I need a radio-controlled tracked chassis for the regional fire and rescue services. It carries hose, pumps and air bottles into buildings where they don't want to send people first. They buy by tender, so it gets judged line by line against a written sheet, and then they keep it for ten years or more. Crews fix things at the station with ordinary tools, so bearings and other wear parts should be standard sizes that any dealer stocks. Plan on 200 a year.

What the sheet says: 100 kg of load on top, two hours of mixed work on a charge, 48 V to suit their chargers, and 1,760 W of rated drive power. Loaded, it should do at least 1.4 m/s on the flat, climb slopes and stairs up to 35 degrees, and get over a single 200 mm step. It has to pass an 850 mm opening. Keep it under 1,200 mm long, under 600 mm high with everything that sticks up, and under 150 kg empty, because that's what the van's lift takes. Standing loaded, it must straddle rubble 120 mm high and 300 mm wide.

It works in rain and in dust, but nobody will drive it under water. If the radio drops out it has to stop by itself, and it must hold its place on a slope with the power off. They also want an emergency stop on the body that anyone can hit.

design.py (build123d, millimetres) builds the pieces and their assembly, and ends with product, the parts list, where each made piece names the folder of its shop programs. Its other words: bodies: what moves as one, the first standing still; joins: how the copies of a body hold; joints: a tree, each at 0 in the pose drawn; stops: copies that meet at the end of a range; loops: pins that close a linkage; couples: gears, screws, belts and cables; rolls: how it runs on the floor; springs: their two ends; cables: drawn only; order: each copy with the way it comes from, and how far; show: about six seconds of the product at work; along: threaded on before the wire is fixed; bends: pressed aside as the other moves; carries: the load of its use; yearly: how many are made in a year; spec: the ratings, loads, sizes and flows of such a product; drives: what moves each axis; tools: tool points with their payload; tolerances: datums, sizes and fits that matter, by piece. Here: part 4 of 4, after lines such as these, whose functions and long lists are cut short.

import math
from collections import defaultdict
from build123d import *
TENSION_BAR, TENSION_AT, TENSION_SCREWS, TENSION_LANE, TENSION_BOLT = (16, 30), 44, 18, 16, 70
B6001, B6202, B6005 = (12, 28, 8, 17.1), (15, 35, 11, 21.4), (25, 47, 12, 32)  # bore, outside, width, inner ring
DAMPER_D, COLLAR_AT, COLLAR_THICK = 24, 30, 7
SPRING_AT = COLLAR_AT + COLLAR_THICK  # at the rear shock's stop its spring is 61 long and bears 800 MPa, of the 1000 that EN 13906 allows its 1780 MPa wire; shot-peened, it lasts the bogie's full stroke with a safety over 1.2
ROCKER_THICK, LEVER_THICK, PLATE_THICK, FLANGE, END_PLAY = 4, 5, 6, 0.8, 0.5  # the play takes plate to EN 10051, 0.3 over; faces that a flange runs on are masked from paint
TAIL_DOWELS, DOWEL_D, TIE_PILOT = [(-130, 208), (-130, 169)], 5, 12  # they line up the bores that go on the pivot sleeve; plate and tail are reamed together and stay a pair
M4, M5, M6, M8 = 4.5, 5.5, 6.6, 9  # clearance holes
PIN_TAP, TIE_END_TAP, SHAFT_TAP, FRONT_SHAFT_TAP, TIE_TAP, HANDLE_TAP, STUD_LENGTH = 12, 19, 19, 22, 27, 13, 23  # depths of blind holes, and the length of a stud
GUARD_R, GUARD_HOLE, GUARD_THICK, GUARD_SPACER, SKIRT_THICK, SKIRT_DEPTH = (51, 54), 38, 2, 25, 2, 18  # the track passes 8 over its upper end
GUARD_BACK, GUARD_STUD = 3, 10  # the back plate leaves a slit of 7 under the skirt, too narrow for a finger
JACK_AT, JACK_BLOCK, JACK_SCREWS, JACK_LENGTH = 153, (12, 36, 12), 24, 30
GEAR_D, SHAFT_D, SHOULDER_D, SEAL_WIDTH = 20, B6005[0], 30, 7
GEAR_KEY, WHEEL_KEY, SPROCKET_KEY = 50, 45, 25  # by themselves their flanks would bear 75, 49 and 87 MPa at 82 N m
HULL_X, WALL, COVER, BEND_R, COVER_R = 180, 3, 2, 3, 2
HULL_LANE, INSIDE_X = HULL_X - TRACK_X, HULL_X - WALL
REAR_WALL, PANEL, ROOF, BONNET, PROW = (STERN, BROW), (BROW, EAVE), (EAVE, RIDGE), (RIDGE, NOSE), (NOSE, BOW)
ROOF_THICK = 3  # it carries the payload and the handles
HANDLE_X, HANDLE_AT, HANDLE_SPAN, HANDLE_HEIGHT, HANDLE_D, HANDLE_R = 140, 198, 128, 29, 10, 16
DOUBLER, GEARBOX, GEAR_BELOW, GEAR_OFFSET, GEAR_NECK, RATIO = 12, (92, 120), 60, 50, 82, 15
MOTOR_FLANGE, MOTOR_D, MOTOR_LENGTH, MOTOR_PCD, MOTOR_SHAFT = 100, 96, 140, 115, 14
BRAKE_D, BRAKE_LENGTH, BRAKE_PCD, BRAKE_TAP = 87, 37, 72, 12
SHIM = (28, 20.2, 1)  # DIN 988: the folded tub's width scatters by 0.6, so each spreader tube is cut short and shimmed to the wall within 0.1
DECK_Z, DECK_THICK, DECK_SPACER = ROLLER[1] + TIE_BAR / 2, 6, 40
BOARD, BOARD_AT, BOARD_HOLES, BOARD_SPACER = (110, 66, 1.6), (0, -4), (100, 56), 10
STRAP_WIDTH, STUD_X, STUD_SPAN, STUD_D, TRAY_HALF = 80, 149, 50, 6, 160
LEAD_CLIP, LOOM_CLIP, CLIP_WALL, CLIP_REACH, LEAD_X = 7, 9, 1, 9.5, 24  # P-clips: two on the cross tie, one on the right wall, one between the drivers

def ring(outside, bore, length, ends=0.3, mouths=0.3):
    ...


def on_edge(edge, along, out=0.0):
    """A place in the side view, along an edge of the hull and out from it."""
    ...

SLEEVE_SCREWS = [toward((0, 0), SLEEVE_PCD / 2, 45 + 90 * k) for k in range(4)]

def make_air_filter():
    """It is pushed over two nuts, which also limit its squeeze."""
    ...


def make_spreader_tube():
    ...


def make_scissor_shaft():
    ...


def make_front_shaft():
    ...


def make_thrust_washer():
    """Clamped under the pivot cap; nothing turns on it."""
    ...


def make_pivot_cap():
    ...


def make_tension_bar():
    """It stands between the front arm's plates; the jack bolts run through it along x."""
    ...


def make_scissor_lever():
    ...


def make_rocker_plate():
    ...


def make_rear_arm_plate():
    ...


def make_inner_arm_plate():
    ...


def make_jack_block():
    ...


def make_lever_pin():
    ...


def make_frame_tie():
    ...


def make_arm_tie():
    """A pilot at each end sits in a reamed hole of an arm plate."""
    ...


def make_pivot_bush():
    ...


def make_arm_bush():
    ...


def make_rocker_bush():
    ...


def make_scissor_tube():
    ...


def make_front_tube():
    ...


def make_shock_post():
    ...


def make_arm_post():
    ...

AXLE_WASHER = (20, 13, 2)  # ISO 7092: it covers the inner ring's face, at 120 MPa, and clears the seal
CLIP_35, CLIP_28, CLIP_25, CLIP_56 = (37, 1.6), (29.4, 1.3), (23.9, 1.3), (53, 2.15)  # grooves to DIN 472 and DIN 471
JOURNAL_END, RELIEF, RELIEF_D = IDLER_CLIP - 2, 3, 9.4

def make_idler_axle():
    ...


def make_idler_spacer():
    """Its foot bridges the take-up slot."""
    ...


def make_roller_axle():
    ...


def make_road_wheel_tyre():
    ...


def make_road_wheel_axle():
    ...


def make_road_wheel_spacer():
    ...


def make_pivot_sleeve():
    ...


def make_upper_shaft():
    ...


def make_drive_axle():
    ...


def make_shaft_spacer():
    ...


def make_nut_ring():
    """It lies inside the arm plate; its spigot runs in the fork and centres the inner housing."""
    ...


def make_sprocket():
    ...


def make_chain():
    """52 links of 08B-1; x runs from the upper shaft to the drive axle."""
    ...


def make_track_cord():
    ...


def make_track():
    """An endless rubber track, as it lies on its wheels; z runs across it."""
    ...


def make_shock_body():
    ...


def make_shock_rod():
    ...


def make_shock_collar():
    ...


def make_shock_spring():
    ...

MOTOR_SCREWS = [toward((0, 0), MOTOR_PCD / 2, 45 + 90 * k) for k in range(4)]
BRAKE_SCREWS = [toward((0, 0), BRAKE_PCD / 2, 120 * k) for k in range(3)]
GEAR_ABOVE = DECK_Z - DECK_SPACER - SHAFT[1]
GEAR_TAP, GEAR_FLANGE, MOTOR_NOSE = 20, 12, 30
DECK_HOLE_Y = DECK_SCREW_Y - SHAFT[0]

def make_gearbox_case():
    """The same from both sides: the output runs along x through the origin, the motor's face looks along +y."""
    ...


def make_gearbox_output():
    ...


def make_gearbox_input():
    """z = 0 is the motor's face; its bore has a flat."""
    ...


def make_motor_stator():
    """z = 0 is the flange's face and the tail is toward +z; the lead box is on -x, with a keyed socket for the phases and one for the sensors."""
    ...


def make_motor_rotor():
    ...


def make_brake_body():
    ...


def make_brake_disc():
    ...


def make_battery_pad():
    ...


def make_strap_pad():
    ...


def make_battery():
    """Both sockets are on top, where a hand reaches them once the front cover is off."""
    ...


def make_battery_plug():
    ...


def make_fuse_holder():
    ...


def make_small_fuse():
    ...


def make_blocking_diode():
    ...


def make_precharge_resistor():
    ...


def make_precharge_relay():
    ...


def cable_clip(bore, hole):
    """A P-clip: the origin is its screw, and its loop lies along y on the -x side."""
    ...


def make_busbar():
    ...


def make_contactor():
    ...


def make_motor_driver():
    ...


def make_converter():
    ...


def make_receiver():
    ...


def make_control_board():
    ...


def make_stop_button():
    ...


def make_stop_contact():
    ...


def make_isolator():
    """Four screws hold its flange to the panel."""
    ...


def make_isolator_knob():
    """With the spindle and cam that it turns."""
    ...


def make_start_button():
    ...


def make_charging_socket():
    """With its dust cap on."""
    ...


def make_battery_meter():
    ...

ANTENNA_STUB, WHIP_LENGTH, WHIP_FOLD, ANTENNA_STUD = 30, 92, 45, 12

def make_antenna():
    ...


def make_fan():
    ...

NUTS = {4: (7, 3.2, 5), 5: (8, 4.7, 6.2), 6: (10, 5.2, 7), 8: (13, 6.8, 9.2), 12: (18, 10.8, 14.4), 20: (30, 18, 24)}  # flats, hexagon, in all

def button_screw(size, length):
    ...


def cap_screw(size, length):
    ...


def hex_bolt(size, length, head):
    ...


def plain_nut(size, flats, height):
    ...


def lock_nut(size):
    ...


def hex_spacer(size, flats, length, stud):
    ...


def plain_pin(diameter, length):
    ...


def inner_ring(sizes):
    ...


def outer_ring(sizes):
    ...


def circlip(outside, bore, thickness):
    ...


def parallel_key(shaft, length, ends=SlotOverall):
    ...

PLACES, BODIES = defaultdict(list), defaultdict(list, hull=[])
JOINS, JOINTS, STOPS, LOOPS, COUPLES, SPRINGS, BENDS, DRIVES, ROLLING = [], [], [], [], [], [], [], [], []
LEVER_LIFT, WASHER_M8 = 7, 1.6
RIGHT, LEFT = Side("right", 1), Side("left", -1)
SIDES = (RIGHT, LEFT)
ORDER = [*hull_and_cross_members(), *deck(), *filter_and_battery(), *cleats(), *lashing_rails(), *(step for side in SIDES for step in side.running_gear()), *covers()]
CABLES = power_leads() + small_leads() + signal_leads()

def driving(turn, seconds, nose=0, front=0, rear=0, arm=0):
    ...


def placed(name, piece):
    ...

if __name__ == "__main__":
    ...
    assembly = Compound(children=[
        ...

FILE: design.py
        *placed("Scissor lever", make_scissor_lever()),  # Scissor lever
        *placed("Rocker plate", make_rocker_plate()),  # Rocker plate
        *placed("Rear arm plate", make_rear_arm_plate()),  # Rear arm plate
        *placed("Inner arm plate", make_inner_arm_plate()),  # Inner arm plate
        *placed("Spreader tube", make_spreader_tube()),  # Spreader tube
        *placed("Jack block", make_jack_block()),  # Jack block
        *placed("Tension bar", make_tension_bar()),  # Tension bar
        *placed("Nut ring", make_nut_ring()),  # Nut ring
        *placed("Pivot sleeve", make_pivot_sleeve()),  # Pivot sleeve
        *placed("Scissor shaft", make_scissor_shaft()),  # Scissor shaft
        *placed("Front shaft", make_front_shaft()),  # Front shaft
        *placed("Lever pin", make_lever_pin()),  # Lever pin
        *placed("Scissor tube", make_scissor_tube()),  # Scissor tube
        *placed("Front tube", make_front_tube()),  # Front tube
        *placed("Upper shaft", make_upper_shaft()),  # Upper shaft
        *placed("Drive axle", make_drive_axle()),  # Drive axle
        *placed("Sprocket", make_sprocket()),  # Sprocket
        *placed("Shaft spacer", make_shaft_spacer()),  # Shaft spacer
        *placed("Idler axle", make_idler_axle()),  # Idler axle
        *placed("Roller axle", make_roller_axle()),  # Roller axle
        *placed("Road wheel axle", make_road_wheel_axle()),  # Road wheel axle
        *placed("Shock post", make_shock_post()),  # Shock post
        *placed("Arm post", make_arm_post()),  # Arm post
        *placed("Pivot cap", make_pivot_cap()),  # Pivot cap
        *placed("Frame tie", make_frame_tie()),  # Frame tie
        *placed("Arm tie", make_arm_tie()),  # Arm tie
        *placed("Idler spacer", make_idler_spacer()),  # Idler spacer
        *placed("Road wheel spacer", make_road_wheel_spacer()),  # Road wheel spacer
        *placed("Pivot bush", make_pivot_bush()),  # Pivot bush
        *placed("Arm bush", make_arm_bush()),  # Arm bush
        *placed("Rocker bush", make_rocker_bush()),  # Rocker bush
        *placed("Thrust washer", make_thrust_washer()),  # Thrust washer
        *placed("Road wheel tyre", make_road_wheel_tyre()),  # Road wheel tyre
        *placed("Battery pad", make_battery_pad()),  # Battery pad
        *placed("Track", make_track()),  # Track
        *placed("Track cord", make_track_cord()),  # Track cord
        *placed("Strap pad", make_strap_pad()),  # Strap pad
        *placed("Air filter", make_air_filter()),  # Air filter
        *placed("Shock spring", make_shock_spring()),  # Shock spring
        *placed("Control board", make_control_board()),  # Control board
        *placed("Chain", make_chain()),  # Chain
        *placed("Shock body", make_shock_body()),  # Shock body
        *placed("Shock rod", make_shock_rod()),  # Shock rod
        *placed("Shock collar", make_shock_collar()),  # Shock collar
        *placed("Gearbox case", make_gearbox_case()),  # Gearbox case
        *placed("Gearbox output", make_gearbox_output()),  # Gearbox output
        *placed("Gearbox input", make_gearbox_input()),  # Gearbox input
        *placed("Motor stator", make_motor_stator()),  # Motor stator
        *placed("Motor rotor", make_motor_rotor()),  # Motor rotor
        *placed("Brake body", make_brake_body()),  # Brake body
        *placed("Brake disc", make_brake_disc()),  # Brake disc
        *placed("Battery", make_battery()),  # Battery
        *placed("Battery plug", make_battery_plug()),  # Battery plug
        *placed("Fuse holder", make_fuse_holder()),  # Fuse holder
        *placed("Small fuse", make_small_fuse()),  # Small fuse
        *placed("Busbar", make_busbar()),  # Busbar
        *placed("Contactor", make_contactor()),  # Contactor
        *placed("Precharge relay", make_precharge_relay()),  # Precharge relay
        *placed("Precharge resistor", make_precharge_resistor()),  # Precharge resistor
        *placed("Blocking diode", make_blocking_diode()),  # Blocking diode
        *placed("Motor driver", make_motor_driver()),  # Motor driver
        *placed("Converter", make_converter()),  # Converter
        *placed("Receiver", make_receiver()),  # Receiver
        *placed("Stop button", make_stop_button()),  # Stop button
        *placed("Stop contact", make_stop_contact()),  # Stop contact
        *placed("Isolator", make_isolator()),  # Isolator
        *placed("Isolator knob", make_isolator_knob()),  # Isolator knob
        *placed("Start button", make_start_button()),  # Start button
        *placed("Charging socket", make_charging_socket()),  # Charging socket
        *placed("Battery meter", make_battery_meter()),  # Battery meter
        *placed("Antenna", make_antenna()),  # Antenna
        *placed("Fan", make_fan()),  # Fan
        *placed("Bearing 6001 inner", inner_ring(B6001)),  # Bearing 6001 inner
        *placed("Bearing 6001 outer", outer_ring(B6001)),  # Bearing 6001 outer
        *placed("Bearing 6202 inner", inner_ring(B6202)),  # Bearing 6202 inner
        *placed("Bearing 6202 outer", outer_ring(B6202)),  # Bearing 6202 outer
        *placed("Bearing 6005 inner", inner_ring(B6005)),  # Bearing 6005 inner
        *placed("Bearing 6005 outer", outer_ring(B6005)),  # Bearing 6005 outer
        *placed("Circlip 35", circlip(CLIP_35[0], 30, 1.5)),  # Circlip 35
        *placed("Circlip 28", circlip(CLIP_28[0], 24, 1.2)),  # Circlip 28
        *placed("Circlip 25", circlip(29, CLIP_25[0], 1.2)),  # Circlip 25
        *placed("Circlip 56", circlip(64, CLIP_56[0], 2)),  # Circlip 56
        *placed("Lip seal", ring(B6005[1], SHOULDER_D, SEAL_WIDTH, 0.5, 0)),  # Lip seal
        *placed("Key 6x50", parallel_key(GEAR_D, GEAR_KEY)),  # Key 6x50
        *placed("Key 8x45", parallel_key(SHOULDER_D, WHEEL_KEY)),  # Key 8x45
        *placed("Key 8x25", parallel_key(SHAFT_D, SPROCKET_KEY, Rectangle)),  # Key 8x25
        *placed("Dowel 5x12", plain_pin(DOWEL_D, 2 * PLATE_THICK)),  # Dowel 5x12
        *placed("Lead clip", cable_clip(LEAD_CLIP, M5)),  # Lead clip
        *placed("Loom clip", cable_clip(LOOM_CLIP, M4)),  # Loom clip
        *placed("Washer M8", ring(16, 8.4, WASHER_M8, 0, 0)),  # Washer M8
        *placed("Axle washer", ring(*AXLE_WASHER, 0, 0)),  # Axle washer
        *placed("Washer M20", ring(37, 21, 3, 0, 0)),  # Washer M20
        *placed("End washer", ring(32, 8.4, 2, 0, 0)),  # End washer
        *placed("Spreader shim", ring(*SHIM, 0, 0)),  # Spreader shim
        *placed("Nut M6", plain_nut(6, *NUTS[6][:2])),  # Nut M6
        *placed("Nut M8", plain_nut(8, *NUTS[8][:2])),  # Nut M8
        *placed("Panel nut M12", plain_nut(12, 15, 3)),  # Panel nut M12
        *placed("Panel nut M10", plain_nut(10, 14, 3)),  # Panel nut M10
        *placed("Stud M6x20", plain_pin(STUD_D, 20)),  # Stud M6x20
        *placed("Guard spacer", hex_spacer(6, 10, GUARD_SPACER, GUARD_STUD)),  # Guard spacer
        *placed("Deck spacer", hex_spacer(5, 8, DECK_SPACER, 8)),  # Deck spacer
        *placed("Board spacer", hex_spacer(3, 5.5, BOARD_SPACER, 5)),  # Board spacer

        *placed("Bolt M6x30", hex_bolt(6, JACK_LENGTH, 4)),  # Bolt M6x30
        *placed("Bolt M8x70", hex_bolt(8, TENSION_BOLT, 5.3)),  # Bolt M8x70
        *placed("Cap screw M4x45", cap_screw(4, 45)),  # Cap screw M4x45
        *placed("Cap screw M6x12", cap_screw(6, 12)),  # Cap screw M6x12
        *placed("Cap screw M6x20", cap_screw(6, 20)),  # Cap screw M6x20
        *placed("Cap screw M8x40", cap_screw(8, 40)),  # Cap screw M8x40
        *placed("Cap screw M8x95", cap_screw(8, 95)),  # Cap screw M8x95
        *placed("Lock nut M4", lock_nut(4)),  # Lock nut M4
        *placed("Lock nut M5", lock_nut(5)),  # Lock nut M5
        *placed("Lock nut M6", lock_nut(6)),  # Lock nut M6
        *placed("Lock nut M8", lock_nut(8)),  # Lock nut M8
        *placed("Lock nut M12", lock_nut(12)),  # Lock nut M12
        *placed("Lock nut M20", lock_nut(20)),  # Lock nut M20
        *placed("Screw M3x6", button_screw(3, 6)),  # Screw M3x6
        *placed("Screw M4x10", button_screw(4, 10)),  # Screw M4x10
        *placed("Screw M4x12", button_screw(4, 12)),  # Screw M4x12
        *placed("Screw M4x35", button_screw(4, 35)),  # Screw M4x35
        *placed("Screw M5x12", button_screw(5, 12)),  # Screw M5x12
        *placed("Screw M5x16", button_screw(5, 16)),  # Screw M5x16
        *placed("Screw M6x12", button_screw(6, 12)),  # Screw M6x12
        *placed("Screw M6x16", button_screw(6, 16)),  # Screw M6x16
        *placed("Screw M6x25", button_screw(6, 25)),  # Screw M6x25
        *placed("Screw M8x16", button_screw(8, 16)),  # Screw M8x16
        *placed("Screw M8x20", button_screw(8, 20)),  # Screw M8x20
        *placed("Screw M8x35", button_screw(8, 35)),  # Screw M8x35
        *placed("Screw M8x55", button_screw(8, 55)),  # Screw M8x55
        *placed("Screw M8x65", button_screw(8, 65)),  # Screw M8x65
        *placed("Screw M8x80", button_screw(8, 80)),  # Screw M8x80
        *placed("Screw M10x25", button_screw(10, 25)),  # Screw M10x25
    ])

STAINLESS, ALUMINIUM, BRONZE = "stainless steel 304", "aluminium 6061-T6", "phosphor bronze"
PLATE_STEEL, SHAFT_STEEL, TURNING_STEEL = "structural steel S355", "steel C45", "free-cutting steel 11SMnPb30"
SILVER, RED, BLACK = "#d8d8d4 paint", "#4a1c1c anodised", "black plastic"
SHOCK = "coil-over shock absorber 152 mm, 28 mm stroke, with bushed eyes"
GEARBOX_NAME = "right-angle hypoid gearbox 15:1, hollow shaft 20 mm, 110 N m"
MOTOR = "brushless DC motor 48 V 880 W 3000 rpm with Hall sensors and thermistor"
BRAKE = "spring-applied holding brake 24 V 20 W, 6 N m"
STOP = "emergency stop button 22 mm, normally closed, 10 A"
ISOLATOR = "rotary battery isolator switch 60 V 100 A, with detent and terminal boots"
BATTERY_NAME = "lithium battery 48 V 30 Ah with BMS protection, thermistor, keyed 120 A plug and charging plug"
STANDARDS = {"Screw": ("ISO7380", "blackened steel"), "Cap screw": ("ISO4762", "stainless steel"), "Bolt": ("ISO4017", "zinc steel"),
             "Lock nut": ("ISO10511", "zinc steel"), "Nut": ("ISO4032", "zinc steel"), "Washer": ("ISO7089", "zinc steel"), "Dowel": ("ISO2338", "steel"), "Stud": ("STUD", "stainless steel")}


def made(material, finish, *names):
    return {name: {"folder": name.lower().replace(" ", "_"), "material": material, "finish": finish} for name in names}


def unit(name, material, finish, grams, *threads, **words):
    return {"bought": name, "material": material, "finish": finish, "grams": grams, **({"threads": list(threads)} if threads else {}), **words}


def thread(male, size, pitch, start, end):
    return {"male": male, "d": size, "pitch": pitch, "from": list(start), "to": list(end)}


def axial(male, size, pitch, start, end):
    return thread(male, size, pitch, (0, 0, start), (0, 0, end))


def spacer(size, pitch, length, stud, grams):
    return unit(f"hexagon spacer M{size} x {length}, male-female", "steel", "zinc steel", grams, axial(True, size, pitch, 0, -stud), axial(False, size, pitch, length, length - min(length - 2, 14)))


GEARBOX_THREADS = [*(thread(False, 8, 1.25, (way * GEARBOX[0] / 2, *p), (way * (GEARBOX[0] / 2 - GEAR_TAP), *p)) for way in (1, -1) for p in SLEEVE_SCREWS),
                   *(thread(False, 6, 1, (x, GEAR_NECK, GEAR_OFFSET + z), (x, GEAR_NECK - GEAR_FLANGE, GEAR_OFFSET + z)) for x, z in MOTOR_SCREWS),
                   thread(False, 5, 0.8, (0, DECK_HOLE_Y, GEAR_ABOVE), (0, DECK_HOLE_Y, GEAR_ABOVE - 12))]
PIECES = {
    **made(STAINLESS, "stainless steel", "Hull tub", "Bow plate", "Rear cover", "Roof lid", "Front cover", "Battery tray", "Battery strap", "Filter frame", "Lashing rail"),
    **made(ALUMINIUM, "aluminium", "Wall cleat", "Panel cleat", "Roof cleat", "Bonnet cleat", "Wall doubler", "Cross tie", "Frame standoff", "Upper idler", "Lower idler", "Top roller", "Deck", "Handle"),
    **made("aluminium 5052-H32", "aluminium", "Guard plate", "Guard skirt"),
    **made("aluminium 5052-H32", "#2a2a2c anodised", "Guard back"),
    **made(ALUMINIUM, "#2a2a2c anodised", "Road wheel hub", "Drive wheel"),
    **made(ALUMINIUM, "#6a6a68 anodised", "Outer housing", "Inner housing", "Clamp ring"),
    **made("aluminium 7075-T6", RED, "Frame eye sleeve", "Arm eye sleeve", "Long eye sleeve", "Short eye sleeve"),
    **made(ALUMINIUM, RED, "Roller sleeve"),
    **made(PLATE_STEEL, SILVER, "Frame plate", "Frame tail", "Front arm plate", "Scissor lever", "Rocker plate", "Rear arm plate", "Inner arm plate"),
    **made(PLATE_STEEL, "zinc steel", "Spreader tube", "Jack block", "Tension bar", "Nut ring", "Pivot sleeve"),
    **made(SHAFT_STEEL, "blackened steel", "Scissor shaft", "Front shaft", "Lever pin", "Scissor tube", "Front tube", "Upper shaft", "Drive axle", "Sprocket", "Shaft spacer"),
    **made(SHAFT_STEEL, "zinc steel", "Idler axle", "Road wheel axle", "Shock post", "Arm post"),
    **made("alloy steel 42CrMo4", "zinc steel", "Roller axle"),  # 230 MPa at its journal with the rear arm at full lift
    **made(TURNING_STEEL, "zinc steel", "Pivot cap", "Frame tie", "Arm tie", "Idler spacer", "Road wheel spacer"),
    **made(BRONZE, "bronze", "Pivot bush", "Arm bush", "Rocker bush", "Thrust washer"),
    **made("rubber NR", "black rubber", "Road wheel tyre", "Battery pad", "Track"),
    **made("fabric", "black fabric", "Track cord"),  # rubbered nylon cord fabric
    **made("foam", "black foam", "Strap pad"),  # closed-cell CR, self-adhesive
    **made("foam", "black foam", "Air filter"),  # open-cell PU, 30 pores an inch
    **made("spring steel", "black paint", "Shock spring"),
    **made("FR4", "green plastic", "Control board"),
    "Chain": unit("roller chain 08B-1, 52 links, with a connecting link", "steel", "blackened steel", 460),
    "Shock body": unit(SHOCK, "aluminium", "aluminium", 110, axial(True, DAMPER_D, 1.5, 17, 55)),
    "Shock rod": unit(SHOCK, "steel", "chrome", 90),
    "Shock collar": unit(SHOCK, "aluminium", "aluminium", 14, axial(False, DAMPER_D, 1.5, COLLAR_AT, SPRING_AT)),
    "Gearbox case": unit(GEARBOX_NAME, "aluminium", "#8a96a3 paint", 2500, *GEARBOX_THREADS),
    "Gearbox output": unit(GEARBOX_NAME, "steel", "steel", 1100),
    "Gearbox input": unit(GEARBOX_NAME, "steel", "steel", 500),
    "Motor stator": unit(MOTOR, "aluminium", "black paint", 3600, *(thread(False, 4, 0.7, (*p, MOTOR_LENGTH), (*p, MOTOR_LENGTH - BRAKE_TAP)) for p in BRAKE_SCREWS)),
    "Motor rotor": unit(MOTOR, "steel", "steel", 1500),
    "Brake body": unit(BRAKE, "steel", "zinc steel", 900),
    "Brake disc": unit(BRAKE, "steel", "blackened steel", 90),
    "Battery": unit(BATTERY_NAME, "PVC", "#2456a8 plastic", 10000),
    "Battery plug": unit(BATTERY_NAME, "PC", "grey plastic", 60),
    "Fuse holder": unit("MIDI fuse holder with fuse 58 V 80 A, cover and terminal boots", "PA6", BLACK, 50),
    "Small fuse": unit("splash-proof blade fuse holder with fuse 58 V 5 A", "PA6", BLACK, 15),
    "Precharge relay": unit("sealed relay 60 V DC 5 A, coil 24 V 1 W", "PA6", BLACK, 35),
    "Precharge resistor": unit("aluminium-housed resistor 22 ohm 25 W, with terminal boots", "aluminium", "#b89a4a anodised", 20),
    "Blocking diode": unit("potted blocking diode 100 V 10 A, with terminal boots", "PA6", BLACK, 30),
    "Lead clip": unit("P-clip 7 mm for M5", "PA6", BLACK, 1),
    "Loom clip": unit("P-clip 9 mm for M4", "PA6", BLACK, 1),
    "Busbar": unit("insulated busbar 150 A, four M6 studs with terminal boots", "PA6", BLACK, 110),
    "Contactor": unit("sealed DC contactor 48 V 100 A, coil 24 V 5 W, with auxiliary contact and terminal boots", "PA6", "#d9d4c5 plastic", 200),
    "Motor driver": unit("brushless motor driver 48 V, 25 A rated, 50 A peak, with thermistor input, alarm and speed outputs", "aluminium", "black paint", 520),
    "Converter": unit("DC converter 48 V to 24 V 5 A, short-circuit proof", "aluminium", "aluminium", 130),
    "Receiver": unit("radio receiver 2.4 GHz 5 V with failsafe", "ABS", BLACK, 25),
    "Stop button": unit(STOP, "PA6", "#e2362a plastic", 20, axial(True, 22, 1, 0, -16)),
    "Stop contact": unit(STOP, "PA6", "#1f5a52 plastic", 30, axial(False, 22, 1, -COVER, -18)),
    "Isolator": unit(ISOLATOR, "PA6", BLACK, 110),
    "Isolator knob": unit(ISOLATOR, "PA6", BLACK, 20),
    "Start button": unit("push button 12 mm, 24 V 2 A", "stainless steel", "stainless steel", 10, axial(True, 12, 1, 0, -14)),
    "Charging socket": unit("charging socket GX12, 2 poles, 125 V 5 A, with dust cap", "zinc", "chrome", 10, axial(True, 12, 1, 0, -10)),
    "Battery meter": unit("panel battery meter 48 V 0.1 W", "ABS", "#231d2b plastic", 25),
    "Antenna": unit("hinged whip antenna 2.4 GHz, panel mount", "TPE", BLACK, 25, axial(True, 10, 0.75, 0, -ANTENNA_STUD)),
    "Fan": unit("high-pressure fan 80 x 80 x 25, 24 V 6 W", "PBT-GF30", BLACK, 100),
    **{f"Bearing {size} {part}": {"bought": f"BEARING {size}"} for size in (6001, 6202, 6005) for part in ("inner", "outer")},
    "Circlip 35": unit("circlip DIN 472 35 x 1.5", "spring steel", "blackened steel", 4, flexible=True),
    "Circlip 28": unit("circlip DIN 472 28 x 1.2", "spring steel", "blackened steel", 2, flexible=True),
    "Circlip 25": unit("circlip DIN 471 25 x 1.2", "spring steel", "blackened steel", 2, flexible=True),
    "Circlip 56": unit("circlip DIN 471 56 x 2", "spring steel", "blackened steel", 12, flexible=True),
    "Lip seal": unit("rotary shaft seal 30 x 47 x 7", "rubber NBR", "black rubber", 13),
    "Key 6x50": unit("parallel key DIN 6885 A 6 x 6 x 50", "steel C45", "steel", 14),
    "Key 8x45": unit("parallel key DIN 6885 A 8 x 7 x 45", "steel C45", "steel", 19),
    "Key 8x25": unit("parallel key DIN 6885 B 8 x 7 x 25", "steel C45", "steel", 11),
    "End washer": unit("large washer 8.4 x 32 x 2", "steel", "blackened steel", 12),
    "Spreader shim": unit("shim rings DIN 988 20 x 28, a pack of 1 mm, made up to suit in steps of 0.1", "stainless steel", "stainless steel", 2),
    "Axle washer": unit("small washer ISO 7092 M12, 300 HV", "steel", "zinc steel", 3),
    "Panel nut M12": unit("panel nut M12 x 1", "brass", "chrome", 2, axial(False, 12, 1, 0, 3)),
    "Panel nut M10": unit("panel nut M10 x 0.75", "brass", "brass", 2, axial(False, 10, 0.75, 0, 3)),
    "Guard spacer": spacer(6, 1, GUARD_SPACER, GUARD_STUD, 16),
    "Deck spacer": spacer(5, 0.8, DECK_SPACER, 8, 16),
    "Board spacer": spacer(3, 0.5, BOARD_SPACER, 5, 2),
}
for piece_name in PLACES.keys() - PIECES.keys():
    kind, _, thread_size = piece_name.rpartition(" ")
    PIECES[piece_name] = {"bought": f"{STANDARDS[kind][0]} {thread_size}", "finish": STANDARDS[kind][1]}
for piece_name, piece_finish in (("Screw M5x12", "stainless steel"), ("Cap screw M8x95", "blackened steel"), ("Lock nut M20", "blackened steel"), ("Washer M20", "blackened steel")):
    PIECES[piece_name]["finish"] = piece_finish
PIECES["Roller axle"]["threads"] = [axial(True, 12, 1.75, HULL_LANE - RELIEF, HULL_LANE - STUD_LENGTH)]
PIECES["Cross tie"]["threads"] = [thread(False, 12, 1.75, (way * INSIDE_X, 0, 0), (way * (INSIDE_X - TIE_TAP), 0, 0)) for way in (1, -1)]

product = {
    "name": "Tracked robot chassis",
    "yearly": 200,
    "pieces": dict(sorted(PIECES.items())),
    "bodies": dict(BODIES),
    "joins": JOINS,  # every screw without a lock nut goes in with thread locker, which is listed only on the turning shafts
    "joints": JOINTS,
    "stops": STOPS,
    "loops": LOOPS,
    "couples": COUPLES,
    "springs": SPRINGS,
    "bends": BENDS,
    "drives": DRIVES,
    "cables": CABLES,
    "order": ORDER,
    "tools": [{"on": "Roof lid-1", "at": [0, *on_edge(ROOF, HANDLE_AT, ROOF_THICK)], "payload_kg": 100}],
    # The wheels run on the tracks and only the tracks on the floor; each side is driven by itself, and their difference steers
    "rolls": {"along": [0, 1, 0], "wheels": ROLLING, "driven_by": "right drive wheel"},
    "show": [driving(90, 0.9), driving(180, 0.9, nose=4), driving(270, 0.9, front=12), driving(360, 0.9, rear=12), driving(450, 0.9, arm=4), driving(300, 1.5)],
    "tolerances": {"together": [["Frame plate", "Frame tail"]]},  # their dowel holes
    "carries": [{"on": ["Roof lid-1"], "newtons": 980}],
    "spec": {"size": [1020, 730, None], "grams": 120000, "volts": 48, "watts": 1760, "run_hours": 2,
             "loads": [{"joint": side.body("drive"), "newton_metres": 82} for side in SIDES]},
}
